Our distributors fit out commercial buildings that take a 480 V supply but run 208 V and 120 V loads. We need a floor-standing, ventilated dry-type transformer for indoor electrical rooms.

1. Output: 112.5 kVA continuous, three-phase, 60 Hz, from a 480 V delta input to 208Y/120 V with the neutral brought out.
2. Site supplies differ. With the power off, an electrician must be able to match the unit to anything from 10% below to 5% above 480 V, in 2.5% steps.
3. Room air reaches 40 °C. No fan. Average winding rise is 150 K at most.
4. Field cables are rated 90 °C, so their terminals must stay below that at full load. Lugs have two 14.3 mm holes at 44.45 mm. Conduit is trade size 2-1/2 (75.4 mm holes), from either side.
5. At least 25 mm through air between bare wiring pads, and from them to the enclosure.
6. Full-load losses up to 3.5 kW; impedance between 4 and 5.5%. It must survive a two-second short circuit at its output, and a 10 kV impulse on the input.
7. Sound: 50 dB at most.
8. Earthed enclosure, proof against dripping water. No 12 mm ball may reach live parts, and covers must need a tool.
9. At most 900 mm wide, 700 mm deep, 1,050 mm high and 400 kg. It may stand 150 mm from a rear wall, so all connections and settings are made from the front.
10. It is craned in with 5/8 in shackles and held by 1/2 in floor anchors.
11. Volume is 2,000 a year. This is a mid-priced product: cost matters, but not at the expense of service life.
12. The maker winds transformers and has its own sheet-metal shop. Large dedicated press tools are ruled out.

**Design reasoning**

**What the ratings demand**

1. Input line current is 112,500 / (√3 × 480) = 135 A, so each delta winding carries 135 / √3 = 78 A. Each output winding carries 312 A at 120 V.
2. I aim for 4.6% impedance. A dead short then draws 312 / 0.046 = 6.8 kA on the output side.
3. Three things shape the layout: heat leaving without a fan, cool terminals above hot coils, and a width of 900 mm.

**Core: quiet before small**

4. A three-leg core uses 0.3 mm grain-oriented steel. Legs and yokes are 90 x 116 mm, and legs stand 200 mm apart. At 4 V a turn and a stacking factor of 0.96, the flux density is 4 / (4.44 × 60 × 0.01044 × 0.96) = 1.5 T. A higher density would save steel but add hum.
5. The joints are mitred and stepped by 3 mm over five steps. Square butt joints would turn the flux across the grain.
6. Channel clamps of 4 mm steel press the yokes. Two M8 bolts pass through each yoke in aramid tubes and are insulated at the nut, so they close no turn round the flux.

**Coils that breathe at front and back only**

7. Each coil has four 10 mm ducts at its front and four at its back, none at its sides. Ducts all round would add 80 mm to each coil's width, and so to the leg pitch. The row of coils would grow from 584 to 824 mm and the unit, with the same end room, from 778 to about 1,020 mm. The limit is 900.
8. Conductors are aluminium. Copper of equal resistance, on the same core, would roughly double the 70 kg of conductor and use nearly all the mass margin.
9. The output winding is 30 turns of 396 x 0.55 mm foil: 312 / 218 = 1.4 A/mm². Foil of full height lets the current settle opposite the outer winding, which keeps axial fault forces low.
10. The input winding is 11.5 x 4.2 mm strip in four layers, 126 turns in all: 78 / 48 = 1.6 A/mm². In a short it carries about 35 A/mm², which heats it by some 50 K in two seconds.
11. Flat-sided coils try to go round in a short circuit. GRP sticks fill the 16 mm gaps between neighbours.
12. Four M8 jack screws hold each coil down through silicone pads. Rigid blocks could not follow coils that vary in height or shrink in the bake. Two turns squeeze a pad by 2 × 1.25 = 2.5 mm, for an estimated 0.75 kN a screw.

**Voltage setting without a switch**

13. Seven tabs, three turns apart, give 504 to 432 V in 12 V steps. A bolted jumper picks one. A switch would add contacts that wear, for a setting made once.
14. A GRP channel is slipped over the tabs and banded to the coil, so that spanner torque goes into channel and bands, not into the turns.

**Terminals below the heat**

15. Exhaust air is estimated 45 to 50 K above the room. Pads level with the coil tops would sit in air of 85 to 90 °C, which leaves at most 5 K under the 90 °C limit.
16. So each line terminal is a 40 x 6 mm aluminium bar that turns down in front of the coils. Its pad holes lie 214 and 258 mm below the coil tops, in air from the floor. The bar runs on to a lower rail, which takes the cable's pull and adds cooling surface.
17. At 312 A the bar carries 1.3 A/mm² in full section and 1.9 across its two board holes.
18. Six bars stand 100 mm apart, leaving 60 mm between them for a spanner on the taps. The neutral pad hangs lower still, in the inlet air.

**Air in, drips and fingers out**

19. Air enters through 480 floor slots of 8 x 40 mm (0.147 m²) and leaves at front and rear below the lid. The outlets total about 2 × 676 × 55 mm = 0.074 m². The 76 mm feet leave 0.097 m² of entry under the front and rear edges.
20. Each cover panel ends in a lip leaning 30° inward, which sheds drips outward under the overhanging lid. A screen with 8 mm slots stands behind it.

**Hum, earth and lifting**

21. The core stands on four rubber pads with rubber bushes above the clamp flanges. Each nut tightens on a steel sleeve, which fixes the squeeze at 1 mm each. Only a flexible earth braid bridges the rubber in metal.
22. Four ears on the upper clamps have 25 mm holes. If two carry all 329 kg upright, the shear past a hole is 1,600 N / (2 × 15 × 6 mm²) = 9 MPa.
23. Forks fit between the feet. If their outer edges are 400 mm apart, a quarter of the weight, 807 N, hangs 146 mm outside them at each mount: 118 N m. As flat sheet, half of the 2 mm floor pan would be bent at 118,000 / (305 × 2² / 6) = 580 MPa, far past yield. So two fork bars, angles of 4 mm steel with a 40 mm upright web, lie across the pan on the feet's bolts: 118,000 / 1,100 mm³ = 107 MPa, under half of yield. Windows in them leave every air slot open.

**Making it at 2,000 a year**

- Panels, pan, lid and screens: turret-punched, bent and powder-coated. Bends have a radius of one thickness.
- Feet, fork bars, clamps, gussets and ears: laser-cut; feet, fork bars and clamps are then bent.
- Tap tabs (42,000 a year) and pressure plates (24,000): small compound dies pay here.
- Terminals and links: flat bar, bent, drilled and tinned, with bend radii of 1.5 times the thickness.
- Sticks, rods and blocks: pultruded GRP, sawn from stock sections; the corner sticks of the inner duct have a profile of their own.
- Windings, barriers and bands: wound in place.
- Rubber bushes and silicone pads: moulded. Flat rubber, aramid and labels: cut on steel-rule dies.
- Bought: fasteners, weld nuts, lugs, braid, tie rods.

**Assembly, from the core out**

1. Wind each coil outward from its former. Weld on tabs and leads, fit the tap channel, band the coil.
2. Stack the lower yoke and legs; fit the lower clamps.
3. Lower the coils and wedge them. Fit the neutral bar, then the top yoke, tie rods and upper clamps. Set the jack screws.
4. Bolt on the terminal board and rail; varnish and bake. Reset the jack screws and fit the jumpers.
5. Bolt the fork bars and the floor pan to the feet, and set the pads and sleeves on the pan. Lower the core and coils over the sleeves, with the earth braid already on the clamp. Fit bushes, washers, bolts and nuts, and bolt the braid to the earth bar.
6. Close the case: sides, screens, rear, front, lid.

**Check against the brief**

- Continuous output: to be tested, with the winding rise. Ratio: met; 120 to 30 turns gives 480 to 120 V.
- Voltage matching: met, +5 to -10% in 2.5% steps.
- Winding rise: to be tested.
- Terminals under 90 °C: not yet met. Estimates for the line pads run from 69 to 87 °C, but reach 91 °C with the warmest likely air in the case. This is the thinnest margin in the design. Before release the line pads must hang lower, in cooler air, by a drop still to be worked out and then tested at full load; it will leave the field cables less room to bend, which must be checked against their smallest bending radius. The model doesn't have this change yet: its line pads still hang 214 and 258 mm below the coil tops.
- Lug pattern and conduit: met; pads are drilled 14.5 mm at a pitch of 44.45 mm, and both sides have 75.4 mm knockouts.
- 25 mm clearance: met; 60 mm between line pads, 59 mm from the end bar to the side panel and 53 mm from the neutral pad to the fork bar under it.
- Losses and impedance: to be tested; estimates are 3.1 kW and 4.6%.
- Short circuit and impulse: to be tested.
- Sound: to be tested.
- Earthed enclosure: met; serrated screws bond the panels to the floor pan, which carries the earth bar. Drip-proofing: to be tested. 12 mm ball: met, slots are 8 mm wide and the gaps at the floor pan's corners 8.5 mm. Tool-only covers: met, hex-head screws hold them all.
- Size: met, 778 x 635 x 940 mm over the lid's screw heads, within 900 x 700 x 1,050 mm. Mass: met, 329 of 400 kg.
- Rear wall and front access: met for all terminals and the voltage setting. The jack screws are reset from above, with the lid off.
- Shackles and anchors: met; the 25 mm ear holes take a shackle's 19 mm pin, and the feet's 14.3 mm holes take 12.7 mm anchors. The lid comes off for hoisting. On forks, the two fork bars carry the unit. The forks must be at least 400 mm apart over their outer edges and reach 550 mm in, under both bars; on closer or shorter ones the unit could still tip. A label on the case must say so; it isn't in the model yet.
- Cost: not costed; parts and labour must be priced at 2,000 a year before release.
- Service life: not shown; the insulation's ageing must be worked out from the hottest spot measured at full load.
- Tooling: met; only small dies and moulds.

Two more points stay open. The silicone pads take a set, so the jack screws must be reset after the bake and at each service. How much thrust hot pads keep in between must be tested, and the buyer asked whether this upkeep suits. Taut windings also sag into the 10 mm ducts between their supports, by 1.6 mm at most; the cooling that this costs must be worked out before release.

design.py (build123d, millimetres) builds the pieces and their assembly, and ends with product, the parts list, where each made piece names the folder of its shop programs. Its other words: bodies: what moves as one, the first standing still; joins: how the copies of a body hold; joints: a tree, each at 0 in the pose drawn; after: joints that move first; holds_by: the pair that keeps a setting, or hand, or load; order: each copy with the way it comes from, and how far; show: about six seconds of the product at work; comes_out: pulls right out; yearly: how many are made in a year; spec: the ratings, loads, sizes and flows of such a product; turn: leaves its place by turning; tools: tool points with their payload; harnesses: wires and cables with their ends, holds and runs, cut to length. Part 1 of 3:

FILE: design.py
"""Ventilated dry-type transformer: 112.5 kVA, 480 V delta to 208Y/120 V, 60 Hz, in a drip-proof case."""

from collections import namedtuple
from functools import cache
from math import acos, copysign, cos, degrees, radians, sin, sqrt, tan

from build123d import *


SIDES = (-1, 1)
CORNERS = [(sx, sy) for sy in SIDES for sx in SIDES]
UP, DOWN, FRONT, BACK, LEFT, RIGHT = (0, 0, 1), (0, 0, -1), (0, -1, 0), (0, 1, 0), (-1, 0, 0), (1, 0, 0)
STANDING = (Align.CENTER, Align.CENTER, Align.MIN)
HANGING = (Align.CENTER, Align.CENTER, Align.MAX)

# ---- Ratings
HZ = 60
HV_VOLTS, HV_LINE_AMPS, HV_COIL_AMPS = 480, 135, 78
LV_AMPS = 312

# ---- Standard parts, by thread size
CLEAR = {6: 6.6, 8: 9, 10: 11, 12: 13.5}  # ISO 273, medium
ACROSS_FLATS = {6: 10, 8: 13, 10: 16, 12: 18}
HEAD_H = {6: 4, 8: 5.3, 10: 6.4, 12: 7.5}  # ISO 4017
NUT_H = {6: 5.2, 8: 6.8, 10: 8.4, 12: 10.8}  # ISO 4032
WASHER = {6: (6.4, 12, 1.6), 8: (8.4, 16, 1.6), 10: (10.5, 20, 2)}  # ISO 7089: bore, outside, thickness
SPRING_WASHER = {6: (6.4, 14, 1.5), 8: (8.4, 18, 2), 10: (10.5, 23, 2.5)}  # DIN 6796; drawn flat, though tightening leaves them a little dished
WIDE_WASHER = (8.4, 24, 2)  # ISO 7093 M8
PAD_WASHER = (13, 40, 3)  # fender washer for M12
LOCK_WASHER = {6: (6.4, 11, 0.7), 8: (8.4, 15, 0.8), 10: (10.5, 18, 0.9)}  # DIN 6798 A, drawn without its teeth
LOCK_COLLAR = (8.45, 7.2, 3.6)  # ISO 7040 M12: radii and height
WELD_NUT_H, WELD_NUT_D = {6: 7, 8: 10}, {6: 18.5, 8: 22.5}  # ISO 21670: height and flange
WELD_NUT_T, WELD_NUT_HOLE = 2, 7  # the flange's thickness, and the hole in the sheet for M6
STUD_D, STUD_L = 6, 16  # flush-head clinch stud for sheet of 1.6 or more, drawn without its sunk head
TIP_CHAMFER, DRILL_POINT = 0.6, 118
SCREW_D, SCREW_PITCH, SCREW_L = 6, 1, 12
SCREW_WASHER_D, SCREW_WASHER_T, SCREW_WASHER_EDGE = 14, 1.2, 0.4
SCREW_HEAD_H, SCREW_DENT_D, SCREW_DENT = 6, 7.5, 0.6
NEMA_HOLE, NEMA_PITCH, NEMA_END = 14.5, 44.45, 16  # NEMA CC 1 two-hole pad; its 9/16 in holes take the next stock drill
LUG_W, LUG_T, LUG_HOLE = 16, 3, 8.4  # compression lug, 25 mm2, M8; drawn before crimping
LUG_PALM, LUG_NECK, LUG_L = 10, 16, 32  # from its hole to the ends of palm, neck and barrel
LUG_BARREL, LUG_BORE, LUG_AXIS = 10, 7, 5.5
BRAID_W, BRAID_T = 25, 3  # flat earthing braid, 50 mm2, for 6.8 kA over 2 s; drawn solid
FERRULE, FERRULE_T = 27, 4  # its pressed ends, for M8

# ---- Case
CASE_W, HEIGHT, FOOT_H = 762, 940, 76
CASE_D = 610
SKIN, PAN_T = 1.5, 2  # panels and lid, and the floor pan; all sheet is bent at a radius of one thickness
PLATE, PLATE_CORNER = 4, 5  # feet and clamps
INSIDE_W = CASE_W - 2 * SKIN
SIDE_FOLD = 42
LID_SEAT = 1.9  # below the lid's top, where its bends rest on the side panels
SIDE_H = HEIGHT - FOOT_H - LID_SEAT
COVER_W, COVER_H, COVER_CORNER = 756, 714, 2
LIP_W, LIP_L, LIP_LEAN = 676, 83, 30
LIP_KNEE = 1  # its bend lies above the panel's shoulders
SCREW_X, SCREW_LOW, SCREW_STEP = 364, 18, 339
SCREW_ROWS = [SCREW_LOW + row * SCREW_STEP for row in range(3)]
SLOT_W, SLOT_L = 8, 13
SLOTTED = [(x, SCREW_LOW) for x in (-SCREW_X, 0, SCREW_X)]
HOLED = [(sx * SCREW_X, z) for z in SCREW_ROWS[1:] for sx in SIDES]
SKIRT, LID_OVERHANG, LID_SEAM = 40, 12.5, 0.5
SKIRT_RETURN, LID_PLAY = 11, 0.5  # the lid drops over the side panels
LID_W, LID_D = CASE_W + 2 * (LID_PLAY + SKIN), CASE_D + 2 * LID_OVERHANG
LID_SCREW_YS, LID_SCREW_DOWN = (-180, 180), 22  # in the side skirts
SIDE_SCREW_YS = (-250, 0, 250)  # side panel to floor pan
SCREEN_Y, SCREEN_Z = 220, 860  # the middle of a guard's face, behind each lip
SCREEN_H, SCREEN_RIM, SCREEN_TAB = 150, 20, 34
SCREEN_GAP = 3  # between its sill and the cover panel
SCREEN_SILL = CASE_D / 2 - SCREEN_GAP - SCREEN_Y
SCREEN_SLOT_L, SCREEN_PITCH, SCREEN_SLOTS = 60, (12, 66), (60, 2)  # 0.11 m2 in the two, behind outlets of 0.08 m2
SCREEN_SCREWS, SCREEN_SCREW_IN = (-50, 20), 20  # in each tab, below the lid's skirt
KNOCKOUT_D, KNOCKOUT_STEP = 75.4, 0.8  # NEMA 250, trade size 2-1/2 conduit
KNOCKOUT_Y, KNOCKOUT_UP = 240, 82  # in the cool air below the coils
LABEL_X, LABEL_TOP = 27, 788
LABEL_GAP, LABEL_T = 0.5, 0.2
LABELS = {  # width, height, corner
    "Nameplate": (152, 102, 3),
    "Danger label": (190, 38, 3),
    "Hood label": (102, 38, 0.5),
    "Clearance label": (142, 29, 3),
}

# ---- Base
FOOT_X = 318  # the web's inner face
FOOT_W, FOOT_L = 62, 580
ANCHOR_X, ANCHOR_Y, ANCHOR_D = 356, 250, 14.3  # 1/2 in floor anchors
FOOT_BOLT_Y = 216  # fork bar and floor pan to foot, in line with the outer row of air slots
FORK_BAR_L, FORK_BAR_W, FORK_BAR_H = 730, 54, 40  # angles across the floor pan; their webs stand between two rows of slots
PAN_RIM, PAN_NOTCH = 32, 10  # the notch clears the side panels' nuts
VENT_W, VENT_L = 8, 40  # too narrow for a finger
VENT_X, VENT_PITCH, VENT_COUNT = 165, (12, 48), (24, 10)  # two fields of slots, 0.15 m2
FLOOR_Z = FOOT_H + PAN_T
MOUNT_X, MOUNT_Y = 346, 88  # pads and tie rods
# Each mount's nut is drawn down on a steel sleeve, at 30 N m, and stays so. Pad and bush, of 60 Shore A, bear under 2 MPa at 0.8 g sideways.
PAD, PAD_T, PAD_CORNER = 50, 10, 3  # rubber under the lower clamps
BUSH_D, BUSH_T, BUSH_BORE = 40, 8, 18.4  # rubber over their flanges
BUSH_HOLE, BUSH_NECK, BUSH_LEAD = 24, 23.6, 1  # its seat in the clamp
SLEEVE_D, SLEEVE_WALL = 18, 2.5
MOUNT_SQUEEZE, PAD_BOLT_L = 1, 50  # the squeeze is that of pad and bush each

# ---- Earthing
EARTH_X, EARTH_Y = 85, -245  # the earth bar's place on the pan
EARTH_L, EARTH_W, EARTH_H, EARTH_T = 120, 36, 42, 3
EARTH_STUDS, EARTH_STUD_Y = 80, -22  # through its foot; they leave the pan flat for forks
EARTH_PLACES, EARTH_PITCH, EARTH_UP = 4, 30, 28  # holes for lugs
STRAP_X = EARTH_X + EARTH_PITCH * (EARTH_PLACES - 1) / 2
STRAP_RUN, STRAP_RISE, STRAP_R = 55, 48, 20  # its slack lets the core hum on its pads
TAB_W, TAB_T = 20, 0.5  # the core's earth tab
TAB_X, TAB_Y, TAB_DEEP = 160, -50, 40  # where it is tucked into the upper yoke

# ---- Core, worked at 1.5 T
LAMINATION, VOLTS_A_TURN = 0.3, 4
LEG_W, STACK = 90, 116  # the section of legs and yokes
LEG_PITCH, WINDOW_H = 200, 440
LAP_STEP, LAP_STEPS, BOOKS = 3, 5, 4  # step-lap joints
LEG_XS = (-LEG_PITCH, 0, LEG_PITCH)
CORE_W, CORE_H = 2 * LEG_PITCH + LEG_W, WINDOW_H + 2 * LEG_W

# ---- Clamps
CLAMP_L, CLAMP_H, CLAMP_FLANGE = 740, 100, 50
CLAMP_GRIP = 70  # how much of the yoke's height a clamp covers
LINER, LINER_CORNER = 1, 2  # aramid board between core and steelwork
CLAMP_LINER_L, BAR_LINER_W = 496, 40
CLAMP_Y = STACK / 2 + LINER
# Only yoke and liners lie between two clamps. Four M10 bolts at the yoke's ends and two M8 through it, all at 6 N m, press it with 19 kN (0.6 MPa);
# they are drawn up again once the stack has settled, and the varnish locks them.
CLAMP_BOLT_X, CLAMP_BOLT_ZS = 256, (-10, 25)  # from the clamp's middle toward the coils
YOKE_BOLT_X, YOKE_HOLE = LEG_PITCH / 2, 10.5  # between the legs, clear of the jack screws
YOKE_BOLT_Z = (CLAMP_H - CLAMP_GRIP) / 2
TUBE_D, TUBE_BORE, TUBE_PLAY = 10, 8.4, 1  # aramid round a yoke bolt
YOKE_WASHER, YOKE_WASHER_T = 28, 3  # aramid board under its nut
CLAMPS_OVER = 2 * (CLAMP_Y + PLATE)
GUSSET_PITCH, GUSSET_D = 40, 40  # a pair astride each tie rod
GUSSET_TOE, GUSSET_END = 12, 25  # its depth beside a pad's washer, and the length of its straight ends
GUSSET_SNIPE, GUSSET_PLAY = 5, 0.5
EAR_X, EAR_T, EAR_LAP = 310, 6, 50  # lifting ears, on the back of the upper clamps
EAR_HOLE, EAR_RIM, EAR_UP = 25, 15, 40  # for a sling hook or a 5/8 in shackle, above the flange
CORE_BAR_W, CORE_BAR_T, CORE_BAR_L = 30, 8, 150  # a support bar under each leg
CORE_BAR_PLAY, BAR_SLOT_CORNER = 1, 2  # its slots in the lower clamps
TIE_ROD_L = 530  # each end grips its flange between two nuts at 25 N m, over a toothed washer, which earths the clamps
PAD_TOP = FLOOR_Z + PAD_T - MOUNT_SQUEEZE
LOWER_CLAMP_Z = PAD_TOP + CLAMP_H / 2
CORE_Z = LOWER_CLAMP_Z + CLAMP_H / 2 - CLAMP_GRIP
MID_Z = CORE_Z + CORE_H / 2
UPPER_CLAMP_Z = 2 * MID_Z - LOWER_CLAMP_Z

# ---- Coils: ducts at front and back only, which makes them oval
BUILD_TURNS, FOIL_T, LV_BUILD = 15, 0.55, 10  # LV: two builds on 0.08 paper, with a duct between
LAYER_TURNS = (32, 32, 32, 30)  # HV, with a duct after the second layer
WIRE_W, WIRE_T, WIRE_R = 11.5, 4.2, 5  # the bare HV strip and its bend radius
TURN_PITCH, LAYER_T, PAPER_T = 12, 4.7, 0.4  # the covered strip as wound, and the layer insulation
TURN_EDGE, TURN_GROOVE = 2.5, 0.6  # the covering falls away to each edge of the strip
CROSSOVER, NOTCH_PLAY = 40, 1  # where the strip climbs to the next layer
LEG_LINER_T, FORMER_T, BARRIER_T = 2, 2, 2  # insulation from leg to LV, and from LV to HV
COIL_PLAY = 1  # a side, so that a coil drops over its lined leg
DUCT, STICK_W, STICK_X = 10, 8, 41  # air ducts and the sticks that keep them open
CORNER_RODS = {"Corner rod": 9, "Thin corner rod": 5.5}  # diameters; a pair carries the windings round each corner of the three outer ducts
CORNER_HOOK, CORNER_LAND = 2, 1  # the inner duct's corner sticks: how far they reach round the former, and the flat on their crest
PHASE_STICK_Y = 45  # between neighbouring coils
WEDGE_W, WEDGE_T = 25, 6  # between leg and former
WEDGE_X, WEDGE_BEVEL = 28, 60
BLOCK_W, BLOCK_D = 40, 35  # between coil and clamp
BLOCK_X, BLOCK_Y = 74, 85  # from the leg's middle
# Each top block has a jack screw, set two turns past touch and locked: 0.75 kN cold and 1 kN hot, on a coil up to 3 higher or lower than drawn.
# The screws are set again after the varnish is baked, and at each service.
JACK_D, JACK_PITCH, JACK_L, JACK_TURNS = 8, 1.25, 120, 2
TOP_BLOCK_H = 12
COIL_PAD_D, COIL_PAD_T = 26, 12  # silicone of 50 Shore A; a hot coil squeezes it 1 more
PRESSURE_PLATE_T, JACK_SEAT = 5, 1  # steel on that pad, and the depth of the screw's seat in it
PEG_D, PEG_H, PEG_LEAD = 4.6, 2.5, 0.5  # they locate the pad on block and plate
PEG_PITCH, PEG_HOLE, PEG_HOLE_DEPTH = 20, 5, 3
BAND_W, FINISH_BAND_W, BAND_T = 30, 40, 1  # glass tape round the coil's ends, and round its last turns
LAYER_PITCHES = [turns + 1 for turns in LAYER_TURNS]  # a helix takes one pitch more than its turns
WINDING_H, PACKING_H = LAYER_PITCHES[0] * TURN_PITCH, TURN_PITCH
COIL_H = WINDING_H + 2 * PACKING_H
COIL_Z, COIL_TOP = MID_Z - COIL_H / 2, MID_Z + COIL_H / 2
BLOCK_H = COIL_Z - LOWER_CLAMP_Z - CLAMP_H / 2
PRESSURE_PLATE_Z = COIL_TOP + TOP_BLOCK_H + COIL_PAD_T - JACK_TURNS * JACK_PITCH
TURN_ZS = [(turn + 0.5) * TURN_PITCH - WINDING_H / 2 for turn in range(LAYER_PITCHES[0])]

# ---- Half width and half depth of each surface of a coil, from the leg outward
FORMER_IN = Vector(LEG_W / 2 + LEG_LINER_T + COIL_PLAY, STACK / 2 + WEDGE_T)
FORMER_OUT = FORMER_IN + (FORMER_T, FORMER_T)
LV_IN = FORMER_OUT + (0, DUCT)
BUILD_INS = [LV_IN, LV_IN + (LV_BUILD, LV_BUILD + DUCT)]
BUILD_OUTS = [inner + (LV_BUILD, LV_BUILD) for inner in BUILD_INS]
LV_OUT = BUILD_OUTS[-1]
BARRIER_IN = LV_OUT + (0, DUCT)
HV_IN = BARRIER_IN + (BARRIER_T, BARRIER_T)
LAYER_INS = [HV_IN + Vector(1, 1) * layer * (LAYER_T + PAPER_T) + (0, DUCT * (layer // 2)) for layer in range(len(LAYER_TURNS))]
LAYER_OUTS = [inner + (LAYER_T, LAYER_T) for inner in LAYER_INS]
HV_OUT = LAYER_OUTS[-1]
DUCT_INS = [FORMER_OUT, BUILD_OUTS[0], LV_OUT, LAYER_OUTS[1] + (PAPER_T, PAPER_T)]
DUCT_YS = [inner.Y + DUCT / 2 for inner in DUCT_INS]
PHASE_GAP = LEG_PITCH - 2 * HV_OUT.X

# ---- Taps
TAPS, TAP_TURNS, TAP_IN_USE = 7, 3, 3  # 504 to 432 V; tap 1 is the winding's end, tap 3 is 480 V
TAP_X = 25  # left and right by turns
TAP_W, TAP_T, TAP_CORNER = 24, 4, 2  # a tap's tab
TAP_FOOT_W, TAP_FOOT_D = 40, 8  # its foot, which lies between the turn and the tap board
TAP_REACH = 36  # from the coil's face to its bolt
TAP_BOARD_W, TAP_BOARD_T = 105, 12
TAP_BOARD_LEG, TAP_BOARD_EDGE = 6, 3  # the width of its legs, and the radius under the bands
TAP_SLOT_L, TAP_SLOT_W = 30, 5
TAP_BOARD_H = COIL_H - BAND_W
TAP_BOARD_Y, TAP_BOARD_TOP = -HV_OUT.Y - TAP_FOOT_D - TAP_BOARD_T, TAP_BOARD_H - COIL_H / 2
TAP_SPOTS = [Vector(TAP_X * (-1) ** tap, -HV_OUT.Y, TURN_ZS[LAYER_TURNS[-1] - tap * TAP_TURNS]) for tap in range(TAPS)]
JUMPER_L = 400
JUMPER_WAY = [(100, -185, 520), (100, -205, 440), (45, -218, 440), (40, -215, 625)]  # x from the leg's middle

# ---- Leads and terminals: X1, H1, X2, H2, X3, H3 from the left, evenly spaced
BAR_W, BAR_T, BAR_R = 40, 6, 9  # flat conductor and its bend radius
LEAD_GAP = 10  # between a coil's end and the lead that crosses it
HV_LEAD_ANGLE = 45  # from the front toward the left
TAIL_Y, LAP = -146, 18  # a terminal's rear end, and its welded lap on the lead
PAD_Y, JUMPER_Y = -242, -215  # its hanging pad, and the jumper's hole
TERMINAL_H = 290
STAY_LEAN, STAY_Y = 10, -197  # below the pad the bar leans back, to these bolts in the rail
BOARD_Y, TERMINAL_BOLTS = -188, 20  # the row of the terminals' bolts
BOARD_L, BOARD_W, BOARD_T = 650, 60, 12
BOARD_EDGE, BOARD_CORNER = 14, 7  # edge: in front of that row
BOARD_HOLE = 8  # for M6: the terminals are already welded to their coils
SHELF_L, SHELF_W = 466, 28  # the part of the board's width that carries the delta link
LINK_W, LINK_T, LINK_R = 20, 4, 6  # the delta link's section and bend radius
LINK_SLOPE, LINK_HEEL_X, LINK_BOLTS = 45, 251, 300  # its cranks, and its bolts in the board
LINK_JOINT_X, LINK_END, LINK_TAB_W = -267, 12, 55  # its bolted left end
SUPPORT_X, SUPPORT_T = 310, 12  # the arms from the front clamps
SUPPORT_BOLTS, SUPPORT_END = 20, 10
NEUTRAL_Y, NEUTRAL_SUPPORT_W = -205, 30
NEUTRAL_PAD_X, BOND_X = -100, 100  # the X0 pad, and the hole for the bond to earth
NEUTRAL_DROP, NEUTRAL_HEEL_X, NEUTRAL_END_X = 30, 255, 285  # the X0 terminal's cranks and welded ends
RAIL_SPACER_H = 40  # between the neutral bar and the rail above it
RAIL_SPACER_X = 3 * LEG_PITCH / 4  # its bolts are live with the neutral, and stand midway between two stays
RAIL_END = 25  # beyond the middle of the first and the last stay
NEUTRAL_L = 2 * SUPPORT_X + NEUTRAL_SUPPORT_W
H_XS = [x + LEG_PITCH / 2 for x in LEG_XS]
TERMINAL_XS = [*LEG_XS, *H_XS]
BOARD_XS = [-H_XS[-1], *TERMINAL_XS]  # the link's tab and six terminals
LINK_Y = TAIL_Y - LINK_W / 2
TERMINAL_Z = COIL_TOP + LEAD_GAP + BAR_T
BOARD_Z = TERMINAL_Z + BAR_T
SUPPORT_Z = BOARD_Z + BOARD_T
NEUTRAL_Z = COIL_Z - LEAD_GAP
NEUTRAL_SUPPORT_Z = COIL_Z - BLOCK_H
NEUTRAL_SUPPORT_T = NEUTRAL_Z - NEUTRAL_SUPPORT_Z
RAIL_Z = NEUTRAL_Z + BAR_T + RAIL_SPACER_H
STAY_Z = RAIL_Z + BOARD_T


# ---- Sections


def bent(plane, middle, thickness, radius=None):
    """The section of a strip that is bent along its middle line."""
    with BuildSketch(plane) as section:
        with BuildLine():
            FilletPolyline(*middle, radius=(radius or thickness) + thickness / 2)
        trace(line_width=thickness)
    return section.sketch


def channel(plane, height, flange, thickness):
    """A channel with its back on the plane's y axis, open toward -x."""
    tip, back, y = -flange, -thickness / 2, (height - thickness) / 2
    return bent(plane, [(tip, -y), (back, -y), (back, y), (tip, y)], thickness)


def trough(plane, width, rim, thickness):
    """A tray's section with its back on the plane's x axis; a negative rim hangs down."""
    x, back = (width - thickness) / 2, thickness / 2 if rim > 0 else -thickness / 2
    return bent(plane, [(-x, rim), (-x, back), (x, back), (x, rim)], thickness)


def oval(half):
    """One surface of a coil: flat over the leg's width, with round corners."""
    with BuildSketch() as outline:
        RectangleRounded(2 * half.X, 2 * half.Y, half.X - LEG_W / 2)
    return outline.sketch


def ring(inner, outer):
    with BuildSketch() as section:
        add(oval(outer))
        add(oval(inner), mode=Mode.SUBTRACT)
    return section.sketch


def dogbone(width, height):
    """A pultruded stick's section, waisted between its two bearing faces."""
    with BuildSketch() as section:
        RectangleRounded(width, height, width / 8)
        with GridLocations(1.25 * width, 0, 2, 1):
            Circle(0.3 * height, mode=Mode.SUBTRACT)
    return section.sketch


def point_height(diameter):
    return diameter / 2 / tan(radians(DRILL_POINT / 2))


def blind_hole(diameter, depth):
    """What a drill takes out below z = 0; its point lies beyond that depth."""
    with BuildPart() as hole:
        with BuildSketch(Plane.XZ):
            Polygon((0, 0), (0, -depth - point_height(diameter)), (diameter / 2, -depth), (diameter / 2, 0), align=None)
        revolve(axis=Axis.Z)
    return hole.part


def outermost(edges, axis):
    groups = edges.group_by(axis)
    return groups[0] + groups[-1]


# ---- Case and base


def make_foot():
    """A channel that opens toward -x; the origin is under the back of its web."""
    with BuildPart() as foot:
        extrude(channel(Plane.XZ.shift_origin((0, 0, FOOT_H / 2)), FOOT_H, FOOT_W, PLATE), FOOT_L / 2, both=True)
        fillet(foot.edges().filter_by(Axis.Z).group_by(Axis.X)[0], PLATE_CORNER)
        with Locations((FOOT_X - ANCHOR_X, 0, 0)), GridLocations(0, 2 * ANCHOR_Y, 1, 2):
            Hole(ANCHOR_D / 2, PLATE)
        with Locations((FOOT_X - MOUNT_X, 0, FOOT_H)):
            with GridLocations(0, 2 * FOOT_BOLT_Y, 1, 2):
                Hole(CLEAR[8] / 2, PLATE)
            with GridLocations(0, 2 * MOUNT_Y, 1, 2):
                Hole(CLEAR[12] / 2, PLATE)
    return foot.part


# Holes before weld nuts, each as its mouth and the way in
PAN_NUTS = [Plane((sx * INSIDE_W / 2, y, SCREW_LOW), z_dir=(-sx, 0, 0)) for sx in SIDES for y in SIDE_SCREW_YS]
PAN_NUTS += [Plane((0, sy * CASE_D / 2, SCREW_LOW), z_dir=(0, -sy, 0)) for sy in SIDES]
SIDE_NUTS = [Plane((SCREW_X - CASE_W / 2, sy * CASE_D / 2, z), z_dir=(0, -sy, 0)) for sy in SIDES for z in SCREW_ROWS]
SIDE_NUTS += [Plane((0, y, HEIGHT - FOOT_H - LID_SCREW_DOWN), z_dir=LEFT) for y in LID_SCREW_YS]
SCREEN_NUTS = [Plane((sx * INSIDE_W / 2, up, -SCREEN_SCREW_IN), z_dir=(-sx, 0, 0)) for sx in SIDES for up in SCREEN_SCREWS]


def make_floor_pan():
    """The air inlet. Its front and rear rims lie flush between the side panels' folds."""
    with BuildPart() as pan:
        extrude(trough(Plane.XZ, INSIDE_W, PAN_RIM, PAN_T), CASE_D / 2 - PAN_NOTCH, both=True)
        extrude(trough(Plane.YZ, CASE_D, PAN_RIM, PAN_T), LIP_W / 2, both=True)
        with Locations(*PAN_NUTS):
            Hole(WELD_NUT_HOLE / 2, PAN_T)
        with BuildSketch():
            with GridLocations(2 * VENT_X, 0, 2, 1), GridLocations(*VENT_PITCH, *VENT_COUNT):
                SlotOverall(VENT_L, VENT_W, rotation=90)
            with GridLocations(2 * MOUNT_X, 2 * FOOT_BOLT_Y, 2, 2):
                Circle(CLEAR[8] / 2)
            with GridLocations(2 * MOUNT_X, 2 * MOUNT_Y, 2, 2):
                Circle(CLEAR[12] / 2)
            with Locations((EARTH_X, EARTH_Y + EARTH_STUD_Y)), GridLocations(EARTH_STUDS, 0, 2, 1):
                Circle(STUD_D / 2)
        extrude(amount=PAN_T, mode=Mode.SUBTRACT)
    return pan.part


def make_fork_bar():
    """Carries the unit on forks: it lies across the floor pan and holds the feet by their bolts. Its windows leave the air slots open; the origin is under it, midway between its bolts."""
    web = VENT_L / 2 + 1.5 * PLATE
    with BuildPart() as bar:
        extrude(bent(Plane.YZ, [(web + PLATE / 2 - FORK_BAR_W, PLATE / 2), (web, PLATE / 2), (web, FORK_BAR_H)], PLATE), FORK_BAR_L / 2, both=True)
        with BuildSketch():
            with GridLocations(2 * VENT_X, 0, 2, 1):
                RectangleRounded(VENT_COUNT[0] * VENT_PITCH[0], VENT_L, PLATE_CORNER)
            with GridLocations(2 * MOUNT_X, 0, 2, 1):
                Circle(CLEAR[8] / 2)
        extrude(amount=PLATE, mode=Mode.SUBTRACT)
    return bar.part


def make_side_panel():
    """The origin is at the foot of its outer face; the folds point to -x."""
    with BuildPart() as panel:
        extrude(channel(Plane.XY, CASE_D, SIDE_FOLD, SKIN), SIDE_H, dir=UP)
        with Locations(*SIDE_NUTS):
            Hole(WELD_NUT_HOLE / 2, SKIN)
        with Locations(*[Plane((0, y, SCREW_LOW), z_dir=LEFT) for y in SIDE_SCREW_YS]):
            Hole(SLOT_W / 2, SKIN)
        with Locations(*[Plane((0, sy * (SCREEN_Y + SCREEN_SCREW_IN), SCREEN_Z + up - FOOT_H), z_dir=LEFT) for sy in SIDES for up in SCREEN_SCREWS]):
            Hole(SLOT_W / 2, SKIN)
        with Locations(*[Plane((0, sy * KNOCKOUT_Y, KNOCKOUT_UP), z_dir=LEFT) for sy in SIDES]):  # sheared round but for their bridges
            Cylinder(KNOCKOUT_D / 2, SKIN + KNOCKOUT_STEP, align=STANDING)
            Hole(KNOCKOUT_D / 2, KNOCKOUT_STEP)
    return panel.part


def make_cover_panel():
    """Front and rear. The lip leans into the air outlet and sheds drips outward; the origin is at the foot of the inner face."""
    knee = Vector(-SKIN / 2, COVER_H + LIP_KNEE)
    tip = knee + Vector(sin(radians(LIP_LEAN)), cos(radians(LIP_LEAN))) * LIP_L
    with BuildPart() as panel:
        extrude(bent(Plane.YZ, [(knee.X, 0), knee, tip], SKIN), COVER_W / 2, both=True)
        with Locations((0, 0, COVER_H)), GridLocations(COVER_W, 0, 2, 1):  # shoulders, so that the lip passes between the side panels' folds
            Box(COVER_W - LIP_W, LIP_L, LIP_L, align=STANDING, mode=Mode.SUBTRACT)
        fillet(outermost(panel.edges().filter_by(Axis.Y), Axis.X), COVER_CORNER)
        with BuildSketch(Plane.XZ):
            with Locations(*HOLED):
                SlotOverall(SLOT_L, SLOT_W, rotation=90)
            with Locations(*[(x, 0) for x, _ in SLOTTED]):  # open below: the panel hangs on these screws while the others are started
                SlotCenterToCenter(2 * SCREW_LOW, SLOT_W, rotation=90)
        extrude(amount=SKIN, mode=Mode.SUBTRACT)
    return panel.part


def make_lid():
    """Front and rear skirts lie between the side skirts, and turn under to close the overhang; the origin is the middle of its top."""
    bend = 2 * SKIN
    tip, face, low, top = LID_D / 2 - SKIRT_RETURN, (LID_D - SKIN) / 2, SKIN / 2 - SKIRT, -SKIN / 2
    section = bent(Plane.YZ, [(-tip, low), (-face, low), (-face, top), (face, top), (face, low), (tip, low)], SKIN)
    with BuildPart() as lid:
        extrude(section, LID_W / 2 - SKIN - LID_SEAM, both=True)
        with GridLocations(LID_W - bend, 0, 2, 1):  # room for the side bends
            Box(bend, LID_D, bend, align=HANGING, mode=Mode.SUBTRACT)
        extrude(trough(Plane.XZ, LID_W, -SKIRT, SKIN), LID_D / 2 - bend, both=True)
        with Locations((0, 0, -bend)), GridLocations(LID_W - SKIN, 0, 2, 1):  # below their bends the side skirts run on and close the corners
            Box(SKIN, LID_D, SKIRT - bend, align=HANGING)
        with Locations(*[Plane((0, y, -LID_SCREW_DOWN), z_dir=RIGHT) for y in LID_SCREW_YS]):
            Hole(SLOT_W / 2)
    return lid.part


def make_outlet_screen():
    """Keeps hands from the terminals and ties the side panels together. Its sill runs from wall to wall and forward to the cover panel,
    below the lip, so that the gaps at the lip's ends lie outside it too. The origin is the middle of its face."""
    bend, edge, face = 2 * SKIN, (SCREEN_H - SKIN) / 2, -SKIN / 2
    section = bent(Plane.YZ, [(-edge, -SCREEN_SILL), (-edge, face), (edge, face), (edge, -SCREEN_RIM)], SKIN)
    with BuildPart() as screen:
        extrude(trough(Plane.XZ, INSIDE_W, -SCREEN_TAB, SKIN), SCREEN_H / 2 - bend, both=True)
        extrude(section, INSIDE_W / 2 - bend, both=True)
        with BuildSketch(), GridLocations(*SCREEN_PITCH, *SCREEN_SLOTS):
            SlotOverall(SCREEN_SLOT_L, VENT_W, rotation=90)
        extrude(amount=-SKIN, mode=Mode.SUBTRACT)
        with Locations(*SCREEN_NUTS):
            Hole(WELD_NUT_HOLE / 2, SKIN)
    return screen.part


def label(name):
    with BuildPart() as film:
        with BuildSketch():
            RectangleRounded(*LABELS[name])
        extrude(amount=LABEL_T)
    return film.part


def make_nameplate():
    return label("Nameplate")


def make_danger_label():
    return label("Danger label")


def make_hood_label():
    return label("Hood label")


def make_clearance_label():
    return label("Clearance label")


def make_isolation_pad():
    with BuildPart() as pad:
        with BuildSketch():
            RectangleRounded(PAD, PAD, PAD_CORNER)
        extrude(amount=PAD_T)
        Hole(BUSH_BORE / 2)
    return pad.part


def make_isolation_bush():
    """Keeps the pad's sleeve and washer off the clamp, and holds that down in transport."""
    with BuildPart() as bush:
        Cylinder(BUSH_D / 2, BUSH_T, align=STANDING)
        Cylinder(BUSH_NECK / 2, PLATE, align=HANGING)
        fillet(bush.edges().sort_by(Axis.Z)[0], BUSH_LEAD)
        Hole(BUSH_BORE / 2)
    return bush.part


def make_pad_sleeve():
    """Stands between floor pan and washer, so that the nut tightens on steel and the rubber's squeeze is fixed."""
    with BuildPart() as sleeve:
        Cylinder(SLEEVE_D / 2, PAD_T + PLATE + BUSH_T - 2 * MOUNT_SQUEEZE, align=STANDING)
        Hole(SLEEVE_D / 2 - SLEEVE_WALL)
    return sleeve.part


def make_earth_bar():
    """Four M8 places: the core's strap, the two field earths and the neutral's bond. The origin is under its back."""
    with BuildPart() as bar:
        extrude(bent(Plane.YZ, [(-EARTH_W, EARTH_T / 2), (-EARTH_T / 2, EARTH_T / 2), (-EARTH_T / 2, EARTH_H)], EARTH_T), EARTH_L / 2, both=True)
        fillet(bar.edges().filter_by(Axis.Z).group_by(Axis.Y)[0] + bar.edges().filter_by(Axis.Y).group_by(Axis.Z)[-1], PLATE_CORNER)
        with Locations((0, EARTH_STUD_Y)), GridLocations(EARTH_STUDS, 0, 2, 1):
            Hole(CLEAR[STUD_D] / 2)
        with Locations(Plane.XZ), Locations((0, EARTH_UP)), GridLocations(EARTH_PITCH, 0, EARTH_PLACES, 1):
            Hole(CLEAR[8] / 2)
    return bar.part


# ---- Core and clamps


def packets():
    """Each packet of laminations as its plane, its thickness and how far it is shifted, so that the joints of neighbours overlap."""
    count = BOOKS * LAP_STEPS  # a step of two sheets is drawn as a thicker packet
    return [(Plane.XZ.offset(STACK / 2 - (n + 1) * STACK / count), STACK / count, (n % LAP_STEPS - LAP_STEPS // 2) * LAP_STEP) for n in range(count)]


def make_yoke():
    """Mitred at 45 degrees, with a notch for the centre leg, and stacked on pins in its two bolt holes; the origin is the middle of its outer edge."""
    end, half = CORE_W / 2, LEG_W / 2
    with BuildPart() as yoke:
        for plane, thickness, shift in packets():
            with BuildSketch(plane), Locations((shift, 0)):
                Polygon((-end, 0), (end, 0), (end - LEG_W, LEG_W), (half, LEG_W), (0, half), (-half, LEG_W), (LEG_W - end, LEG_W), align=None)
            extrude(amount=thickness)
        with Locations(Plane.XZ), Locations((0, CLAMP_GRIP / 2)), GridLocations(2 * YOKE_BOLT_X, 0, 2, 1):
            Hole(YOKE_HOLE / 2)
        with Locations((-TAB_X, TAB_Y)):  # the upper yoke's sheets part round the earth tab; drawn as a slit
            Box(TAB_W + 2 * NOTCH_PLAY, TAB_T, TAB_DEEP + NOTCH_PLAY, align=STANDING, mode=Mode.SUBTRACT)
    return yoke.part


def make_outer_leg():
    half = LEG_W / 2
    with BuildPart() as leg:
        for plane, thickness, shift in packets():
            with BuildSketch(plane), Locations((0, shift)):
                Polygon((half, -CORE_H / 2), (half, CORE_H / 2), (-half, WINDOW_H / 2), (-half, -WINDOW_H / 2), align=None)
            extrude(amount=thickness)
    return leg.part


def make_centre_leg():
    """Its points step sideways with the yokes' notches."""
    half, shoulder = LEG_W / 2, WINDOW_H / 2
    with BuildPart() as leg:
        for plane, thickness, shift in packets():
            point = [(-half, shift - shoulder), (shift, -shoulder - half), (half, -shift - shoulder)]
            with BuildSketch(plane):
                Polygon(*point, *[(-x, -z) for x, z in point], align=None)
            extrude(amount=thickness)
    return leg.part


END_BOLTS = [(sx * CLAMP_BOLT_X, z) for sx in SIDES for z in CLAMP_BOLT_ZS]
YOKE_BOLTS = [(sx * YOKE_BOLT_X, YOKE_BOLT_Z) for sx in SIDES]


def clamp(toward):
    """A channel that opens to -y, with the holes that all four clamps have; the coils lie above (1) or below (-1)."""
    with BuildPart() as beam:
        extrude(channel(Plane.YZ, CLAMP_H, CLAMP_FLANGE, PLATE), CLAMP_L / 2, both=True)
        fillet(beam.edges().filter_by(Axis.Z).group_by(Axis.Y)[0], PLATE_CORNER)
        with Locations(Plane.XZ), Locations(*[(x, toward * z) for x, z in END_BOLTS + YOKE_BOLTS]):
            Hole(CLEAR[10] / 2)
        with Locations((0, CLAMP_Y - MOUNT_Y, toward * CLAMP_H / 2)):
            with GridLocations(2 * MOUNT_X, 0, 2, 1):
                Hole(CLEAR[10] / 2, PLATE)
            with GridLocations(2 * SUPPORT_X, SUPPORT_BOLTS, 2, 2):
                Hole(CLEAR[6] / 2, PLATE)
        with Locations((0, CLAMP_Y - MOUNT_Y, -toward * CLAMP_H / 2)), GridLocations(2 * MOUNT_X, 0, 2, 1):
            Hole(BUSH_HOLE / 2, PLATE)  # below for the bushes, above for a socket on the tie rods' nuts
    return beam.part


def make_lower_clamp():
    slot_floor = CORE_Z - LINER - CORE_BAR_T - LOWER_CLAMP_Z
    with BuildPart() as beam:
        add(clamp(1))
        with BuildSketch(Plane.XZ), Locations(*[(x, slot_floor) for x in LEG_XS]):
            RectangleRounded(CORE_BAR_W + 2 * (CORE_BAR_PLAY + BAR_SLOT_CORNER), CORE_BAR_T + CORE_BAR_PLAY, BAR_SLOT_CORNER, align=(Align.CENTER, Align.MIN))
        extrude(amount=PLATE, mode=Mode.SUBTRACT)
        with Locations((STRAP_X, CLAMP_Y - MOUNT_Y, -CLAMP_H / 2)):
            Hole(CLEAR[8] / 2, PLATE)
    return beam.part


def make_upper_clamp():
    with BuildPart() as beam:
        add(clamp(-1))
        with Locations((TAB_X, CLAMP_Y - MOUNT_Y, CLAMP_H / 2)):
            Hole(CLEAR[6] / 2, PLATE)
        with Locations(*[(x, CLAMP_Y - BLOCK_Y) for x in LEG_XS]), GridLocations(2 * BLOCK_X, 0, 2, 1):
            with Locations((0, 0, CLAMP_H / 2)):  # the jack screws' nuts are welded under these
                Hole(CLEAR[JACK_D] / 2, PLATE)
            with Locations((0, 0, -CLAMP_H / 2)):  # and these guide their tips
                Hole(CLEAR[10] / 2, PLATE)
    return beam.part


def make_lifting_ear():
    """Stands in the plane of the slings; the origin is its hole, on the face that lies on the clamp."""
    radius = EAR_HOLE / 2 + EAR_RIM
    with BuildPart() as ear:
        with BuildSketch() as outline:
            Rectangle(2 * radius, EAR_UP + EAR_LAP, align=(Align.CENTER, Align.MAX))
            fillet(outline.vertices().group_by(Axis.Y)[0], PLATE_CORNER)
            Circle(radius)
        extrude(amount=EAR_T)
        Hole(EAR_HOLE / 2)
    return ear.part


def make_clamp_gusset():
    """Braces a clamp's flanges: deep under the tie rod, cut back for a spanner at the pad's nut. Its snipes clear the bends; the origin is the middle of the edge on the web."""
    end = CLAMP_H / 2 - PLATE - GUSSET_PLAY
    with BuildPart() as gusset:
        with BuildSketch(Plane.YZ) as outline:
            Polygon((0, -end), (0, end), (-GUSSET_D, end), (-GUSSET_D, end - GUSSET_END), (-GUSSET_TOE, GUSSET_END - end), (-GUSSET_TOE, -end), align=None)
            chamfer(outline.vertices().group_by(Axis.X)[-1], GUSSET_SNIPE)
        extrude(amount=PLATE / 2, both=True)
    return gusset.part


def make_yoke_bolt_tube():
    """Keeps a yoke bolt off the laminations and both webs."""
    with BuildPart() as tube:
        Cylinder(TUBE_D / 2, CLAMPS_OVER + YOKE_WASHER_T - TUBE_PLAY)
        Hole(TUBE_BORE / 2)
    return tube.part


def make_yoke_bolt_washer():
    """Insulates the nut's end, so that a yoke bolt is earthed at its head only and closes no turn round the flux."""
    with BuildPart() as washer:
        with BuildSketch():
            RectangleRounded(YOKE_WASHER, YOKE_WASHER, LINER_CORNER)
        extrude(amount=YOKE_WASHER_T)
        Hole(YOKE_HOLE / 2)
    return washer.part


def make_clamp_liner():
    with BuildPart() as liner:
        with BuildSketch():
            RectangleRounded(CLAMP_LINER_L, CLAMP_GRIP, LINER_CORNER)
        extrude(amount=LINER)
        with GridLocations(2 * YOKE_BOLT_X, 0, 2, 1):
            Hole(CLEAR[10] / 2)
    return liner.part


def make_core_support_bar():
    with BuildPart() as bar:
        Box(CORE_BAR_W, CORE_BAR_L, CORE_BAR_T, align=HANGING)
    return bar.part


def make_bar_liner():
    """Keeps the support bar from shorting the laminations' edges."""
    with BuildPart() as liner:
        with BuildSketch():
            RectangleRounded(BAR_LINER_W, STACK, LINER_CORNER)
        extrude(amount=LINER)
    return liner.part


def make_core_earth_tab():
    """The core's only earth: squeezed between two sheets of the upper yoke, which are scraped bare there, and bent over onto the clamp. The origin is under its hole."""
    y, z = MOUNT_Y + TAB_Y, TAB_T / 2
    with BuildPart() as tab:
        extrude(bent(Plane.YZ, [(-TAB_W / 2, z), (y, z), (y, CLAMP_GRIP - CLAMP_H - TAB_DEEP)], TAB_T), TAB_W / 2, both=True)
        fillet(tab.edges().filter_by(Axis.Z).group_by(Axis.Y)[0] + tab.edges().filter_by(Axis.Y).group_by(Axis.Z)[0], LINER_CORNER)
        Hole(CLEAR[6] / 2)
    return tab.part


# ---- Coils, each piece about the coil's middle
# The LV foil runs on uncut from build A into B, and the HV strip from layer A to D. Each stage of the winding is a piece, as paper or sticks go on before the next


def lead_line(y, root, end, thickness, tip):
    """A lead's middle line as (y, z): from its root to beyond the coil's upper (1) or lower (-1) end, then forward to its tip."""
    z = end * (COIL_H / 2 + LEAD_GAP + BAR_T - thickness / 2)
    return [(y, root), (y, z), (tip, z)]


LV_START_LINE = lead_line(BAR_T / 2 - LV_IN.Y, WINDING_H / 2, -1, BAR_T, NEUTRAL_Y + BAR_W / 2 - LAP)
LV_FINISH_LINE = lead_line(-BAR_T / 2 - LV_OUT.Y, -WINDING_H / 2, 1, BAR_T, TAIL_Y - LAP)
BARRIER_R = HV_IN.X - LEG_W / 2
HV_LEAD = Pos(-LEG_W / 2, BARRIER_R - HV_IN.Y) * Rot(0, 0, -HV_LEAD_ANGLE)  # the middle of the barrier's front left corner
HV_LEAD_LINE = lead_line(-LAYER_T / 2 - BARRIER_R, COIL_H / 2, 1, WIRE_T, (TAIL_Y - HV_LEAD.position.Y) / cos(radians(HV_LEAD_ANGLE)) - LAP)
CROSSOVERS = [Vector(outer.X + PAPER_T / 2, 0, end * TURN_ZS[-1]) for outer, end in zip(LAYER_OUTS, (-1, 1, -1))]  # the layers run down, up, down, up


def make_coil_former():
    with BuildPart() as former:
        extrude(ring(FORMER_IN, FORMER_OUT), COIL_H / 2, both=True)
    return former.part


def lv_build(build, height):
    with BuildPart() as sleeve:  # its turns are drawn as the room that they fill
        extrude(ring(BUILD_INS[build], BUILD_OUTS[build]), height / 2, both=True)
    return sleeve.part


def make_lv_winding_a():
    """Turns 1 to 15: aluminium foil with aramid paper between them."""
    return lv_build(0, WINDING_H)


def make_lv_winding_b():
    """Turns 16 to 30 ride over sticks at front and back."""
    return lv_build(1, WINDING_H)


def make_lv_edge_packing_a():
    return lv_build(0, PACKING_H)


def make_lv_edge_packing_b():
    return lv_build(1, PACKING_H)


def make_winding_barrier():
    with BuildPart() as barrier:
        extrude(ring(BARRIER_IN, HV_IN), COIL_H / 2, both=True)
    return barrier.part


def lead_bed(width):
    """Where the HV start lead lies round the barrier's corner, over the first wrap of the edge packing."""
    with BuildSketch() as bed:
        add(ring(HV_IN + (PAPER_T, PAPER_T), LAYER_OUTS[0]))
        with Locations(HV_LEAD * Pos(0, -BARRIER_R - LAYER_T / 2)):
            Rectangle(width, 2 * LAYER_T, mode=Mode.INTERSECT)
    return bed.sketch


def outer_turn():
    with BuildPart() as turn:  # a closed ring for a turn of the helix
        extrude(oval(HV_OUT), TURN_PITCH / 2, both=True)
        for end in (0, -1):
            side = turn.faces().sort_by(Axis.Z)[end]
            chamfer(side.edges(), TURN_GROOVE, TURN_EDGE, reference=side)
        extrude(oval(LAYER_INS[-1]), TURN_PITCH / 2, both=True, mode=Mode.SUBTRACT)
    return turn.part


def hv_layer(layer):
    """A helix of paper-covered aluminium strip, and its climb through the paper to the next layer."""
    with BuildPart() as winding:  # one sleeve for its turns and the tapered aramid fillers that square its ends
        extrude(ring(LAYER_INS[layer], LAYER_OUTS[layer]), WINDING_H / 2, both=True)
        with Locations(CROSSOVERS[layer]):
            Box(PAPER_T, CROSSOVER, TURN_PITCH)
    return winding.part


def make_hv_winding_a():
    """The strip's first length is the start lead."""
    with BuildPart() as winding:
        add(hv_layer(0))
        extrude(Pos(0, 0, WINDING_H / 2) * lead_bed(WIRE_W), PACKING_H, dir=UP)
        extrude(bent(Plane(HV_LEAD * Plane.YZ.location), HV_LEAD_LINE, WIRE_T, WIRE_R), WIRE_W / 2, both=True)
    return winding.part


def make_hv_winding_b():
    return hv_layer(1)


def make_hv_winding_c():
    return hv_layer(2)


def make_hv_winding_d():
    """The outer layer, which carries the taps."""
    turn = outer_turn()
    with BuildPart() as winding, Locations(*[(0, 0, z) for z in TURN_ZS[: LAYER_PITCHES[-1]]]):  # the first and the last ring are half tapered filler
        add(turn)
    return winding.part

def make_tap_tab():
    """A flag for the jumper's M8 lug, on a foot that is fillet-welded to the bared strip. The foot's shoulders bear on the back of the tap board; the origin is the middle of its root."""
    with BuildPart() as tab:
        with BuildSketch() as outline:
            Rectangle(TAP_FOOT_W, TAP_FOOT_D, align=(Align.CENTER, Align.MAX))
            Rectangle(TAP_W, TAP_REACH, align=(Align.CENTER, Align.MAX))
            fillet(outline.vertices().sort_by(Axis.Y)[2:], TAP_CORNER)
            with Locations((0, -TAP_REACH)):
                Circle(TAP_W / 2)
                Circle(CLEAR[8] / 2, mode=Mode.SUBTRACT)
        extrude(amount=TAP_T / 2, both=True)
    return tab.part


def tap_slots(spots):
    with BuildSketch(Plane.XZ.offset(HV_OUT.Y)) as slots, Locations(*[(spot.X, spot.Z) for spot in spots]):
        SlotOverall(TAP_SLOT_L, TAP_SLOT_W)
    return slots.sketch


def make_tap_board():
    """A channel that is slipped over the seven flags and banded on. It takes the spanner's torque and the jumper's pull off the turns, which its legs hold down,
    and screens the X terminal from the coil. Air rises behind it; the flags are bedded in their slots with resin putty."""
    with BuildPart() as board:
        with BuildSketch(Plane.XY.offset(TAP_BOARD_TOP)), Locations((0, -HV_OUT.Y)):
            RectangleRounded(TAP_BOARD_W, TAP_FOOT_D + TAP_BOARD_T, TAP_BOARD_EDGE, align=(Align.CENTER, Align.MAX))
            Rectangle(TAP_BOARD_W - 2 * TAP_BOARD_LEG, TAP_FOOT_D, align=(Align.CENTER, Align.MAX), mode=Mode.SUBTRACT)
        extrude(amount=TAP_BOARD_H, dir=DOWN)
        extrude(tap_slots(TAP_SPOTS), TAP_REACH, mode=Mode.SUBTRACT)
    return board.part


def layer_insulation(layer):
    """Aramid paper over an HV layer, as high as the coil; it is notched where the strip climbs through."""
    inner, spot = LAYER_OUTS[layer], CROSSOVERS[layer]
    with BuildPart() as paper:
        extrude(ring(inner, inner + (PAPER_T, PAPER_T)), COIL_H / 2, both=True)
        with Locations((spot.X, 0, copysign(COIL_H / 2, spot.Z))):
            Box(LAYER_T, CROSSOVER + 2 * NOTCH_PLAY, 2 * (PACKING_H + TURN_PITCH + NOTCH_PLAY), mode=Mode.SUBTRACT)
    return paper.part


def make_layer_insulation_a():
    return layer_insulation(0)


def make_layer_insulation_b():
    return layer_insulation(1)


def make_layer_insulation_c():
    return layer_insulation(2)


def hv_edge_packing(layer):
    """A turn of aramid strip beyond a layer's last: it takes the coil blocks' thrust."""
    with BuildPart() as packing:
        extrude(ring(LAYER_INS[layer], LAYER_OUTS[layer]), PACKING_H / 2, both=True)
    return packing.part


def make_hv_edge_packing_a():
    """Grooved for the start lead."""
    with BuildPart() as packing:
        add(hv_edge_packing(0))
        extrude(lead_bed(WIRE_W + 2 * NOTCH_PLAY), PACKING_H / 2, both=True, mode=Mode.SUBTRACT)
    return packing.part


def make_hv_edge_packing_b():
    return hv_edge_packing(1)


def make_hv_edge_packing_c():
    return hv_edge_packing(2)


def make_hv_edge_packing_d():
    return hv_edge_packing(3)


def make_coil_band():
    """Glass tape that binds the coil's upper edge packings."""
    with BuildPart() as band:
        extrude(ring(HV_OUT, HV_OUT + (BAND_T, BAND_T)), BAND_W / 2, both=True)
    return band.part


def taut_line(off):
    """The outline of a tape that is drawn tight round coil and tap board, so far off them."""
    x, radius, edge = LEG_W / 2, HV_OUT.X - LEG_W / 2 + off, TAP_BOARD_EDGE + off
    y = HV_OUT.Y + off - radius
    coil, board = Vector(x, -y), Vector(TAP_BOARD_W / 2 - TAP_BOARD_EDGE, TAP_BOARD_Y + TAP_BOARD_EDGE)  # the centres of their front corners
    span = board - coil
    out = span.normalized().rotate(Axis.Z, degrees(acos((radius - edge) / span.length)))
    with BuildSketch() as outline:
        with BuildLine():
            back = Line((0, y + radius), (x, y + radius))
            side = Line((x + radius, y), (x + radius, -y))
            slope = Line(coil + out * radius, board + out * edge)
            front = Line(board - (0, edge), (0, board.Y - edge))
            for before, after in ((back, side), (side, slope), (slope, front)):
                TangentArc(before @ 1, after @ 0, tangent=before % 1)
            mirror(about=Plane.YZ)
        make_face()
    return outline.sketch


def board_band(width):
    with BuildPart() as band:
        extrude(taut_line(BAND_T), width, dir=DOWN)
        extrude(taut_line(0), width, dir=DOWN, mode=Mode.SUBTRACT)
    return band.part


def make_tap_board_band():
    """Binds the coil's lower end and ties the tap board's foot; the origin is the middle of its upper edge."""
    return board_band(BAND_W)


def make_finish_band():
    """Binds the last turns and ties the tap board's head. It is wound on, slit for tap 1, before the strip is cut."""
    with BuildPart() as band:
        with Locations((0, 0, TAP_BOARD_TOP)):
            add(board_band(FINISH_BAND_W))
        extrude(tap_slots(TAP_SPOTS[:1]), TAP_REACH, mode=Mode.SUBTRACT)
    return band.part


def make_duct_stick():
    with BuildPart() as stick:
        extrude(dogbone(STICK_W, DUCT), COIL_H / 2, both=True)
    return stick.part


def make_corner_stick():
    """Hooks over a corner of the former and gives the foil's first turn its radius. It is drawn at the right rear corner, and turned over for the left."""
    x, side, floor, crest = LEG_W / 2, FORMER_OUT.X, FORMER_OUT.Y, LV_IN.Y
    with BuildPart() as stick:
        with BuildSketch() as section:
            Polygon((x - STICK_W, floor - CORNER_HOOK), (side, floor - CORNER_HOOK), (side, crest), (x - CORNER_LAND, crest), (x - STICK_W, floor + CORNER_LAND), align=None)
            fillet(section.vertices().group_by(Axis.Y)[-1].sort_by(Axis.X)[-1], side - x)
            add(oval(FORMER_OUT), mode=Mode.SUBTRACT)
        extrude(amount=COIL_H / 2, both=True)
    return stick.part


def corner_rod(name):
    with BuildPart() as rod:
        Cylinder(CORNER_RODS[name] / 2, COIL_H)
    return rod.part


def make_corner_rod():
    return corner_rod("Corner rod")


def make_thin_corner_rod():
    return corner_rod("Thin corner rod")


def make_phase_stick():
    """Packs two neighbouring coils against each other, so that a short circuit can't round them; it lies between their bands."""
    with BuildPart() as stick:
        extrude(dogbone(PHASE_GAP, PHASE_GAP), (TAP_BOARD_H - BAND_W - FINISH_BAND_W) / 2 - BAND_T, both=True)
    return stick.part


def make_leg_liner():
    with BuildPart() as liner:
        Box(LEG_LINER_T, STACK, COIL_H)
    return liner.part


def make_coil_wedge():
    """Driven down between leg and former, bevelled tip first."""
    y, z = WEDGE_T / 2, COIL_H / 2
    with BuildPart() as wedge:
        with BuildSketch(Plane.YZ):
            Polygon((y, -z), (y, z), (-y, z), (-y, WEDGE_T * tan(radians(WEDGE_BEVEL)) - z), align=None)
        extrude(amount=WEDGE_W / 2, both=True)
    return wedge.part


def make_coil_block():
    with BuildPart() as block:
        Box(BLOCK_W, BLOCK_D, BLOCK_H, align=STANDING)
    return block.part


def make_top_block():
    with BuildPart() as block:
        Box(BLOCK_W, BLOCK_D, TOP_BLOCK_H, align=STANDING)
        with Locations((0, 0, TOP_BLOCK_H)), GridLocations(PEG_PITCH, 0, 2, 1):
            add(blind_hole(PEG_HOLE, PEG_HOLE_DEPTH), mode=Mode.SUBTRACT)
    return block.part


def make_coil_pad():
    """The spring of the coil's clamping: it keeps a jack screw's thrust through heat cycles."""
    with BuildPart() as pad:
        with BuildSketch():
            RectangleRounded(BLOCK_W, COIL_PAD_D, PLATE_CORNER)
        extrude(amount=COIL_PAD_T)
        with Locations((0, 0, COIL_PAD_T / 2)), GridLocations(PEG_PITCH, 0, 2, 1):
            Cylinder(PEG_D / 2, COIL_PAD_T + 2 * PEG_H)
        fillet(outermost(pad.edges(), Axis.Z), PEG_LEAD)
    return pad.part


def make_pressure_plate():
    """Spreads a jack screw's thrust over the pad; the screw's tip centres it."""
    with BuildPart() as plate:
        with BuildSketch():
            RectangleRounded(BLOCK_W, COIL_PAD_D, PLATE_CORNER)
        extrude(amount=PRESSURE_PLATE_T)
        with GridLocations(PEG_PITCH, 0, 2, 1):
            Hole(PEG_HOLE / 2)
        with Locations((0, 0, PRESSURE_PLATE_T)):
            add(blind_hole(CLEAR[JACK_D], JACK_SEAT), mode=Mode.SUBTRACT)
    return plate.part


def make_lead_backing():
    """Makes an LV lead up to its duct's depth, so that the two stand for the middle stick."""
    with BuildPart() as strip:
        Box(BAR_W, DUCT - BAR_T, WINDING_H, align=(Align.CENTER, Align.MAX, Align.CENTER))
    return strip.part


def make_lv_start_lead():
    """Welded across the foil's inner end; leaves under the coil for the neutral bar."""
    with BuildPart() as lead:
        extrude(bent(Plane.YZ, LV_START_LINE, BAR_T, BAR_R), BAR_W / 2, both=True)
    return lead.part


def make_lv_finish_lead():
    """Welded across the foil's outer end; leaves over the coil for its X terminal."""
    with BuildPart() as lead:
        extrude(bent(Plane.YZ, LV_FINISH_LINE, BAR_T, BAR_R), BAR_W / 2, both=True)
    return lead.part


# ---- Terminals


def terminal_line():
    """A terminal's middle line as (y, z): from its tail to the lower end of its pad, then back and down to the rail."""
    y, high, low = PAD_Y - BOARD_Y + BAR_T / 2, BAR_T / 2, STAY_Z + BAR_T / 2 - TERMINAL_Z
    heel = y - (TERMINAL_H + low) * tan(radians(STAY_LEAN))
    return [(TAIL_Y - BOARD_Y, high), (y, high), (y, -TERMINAL_H), (heel, low), (NEUTRAL_Y + BAR_W / 2 - BOARD_Y, low)]
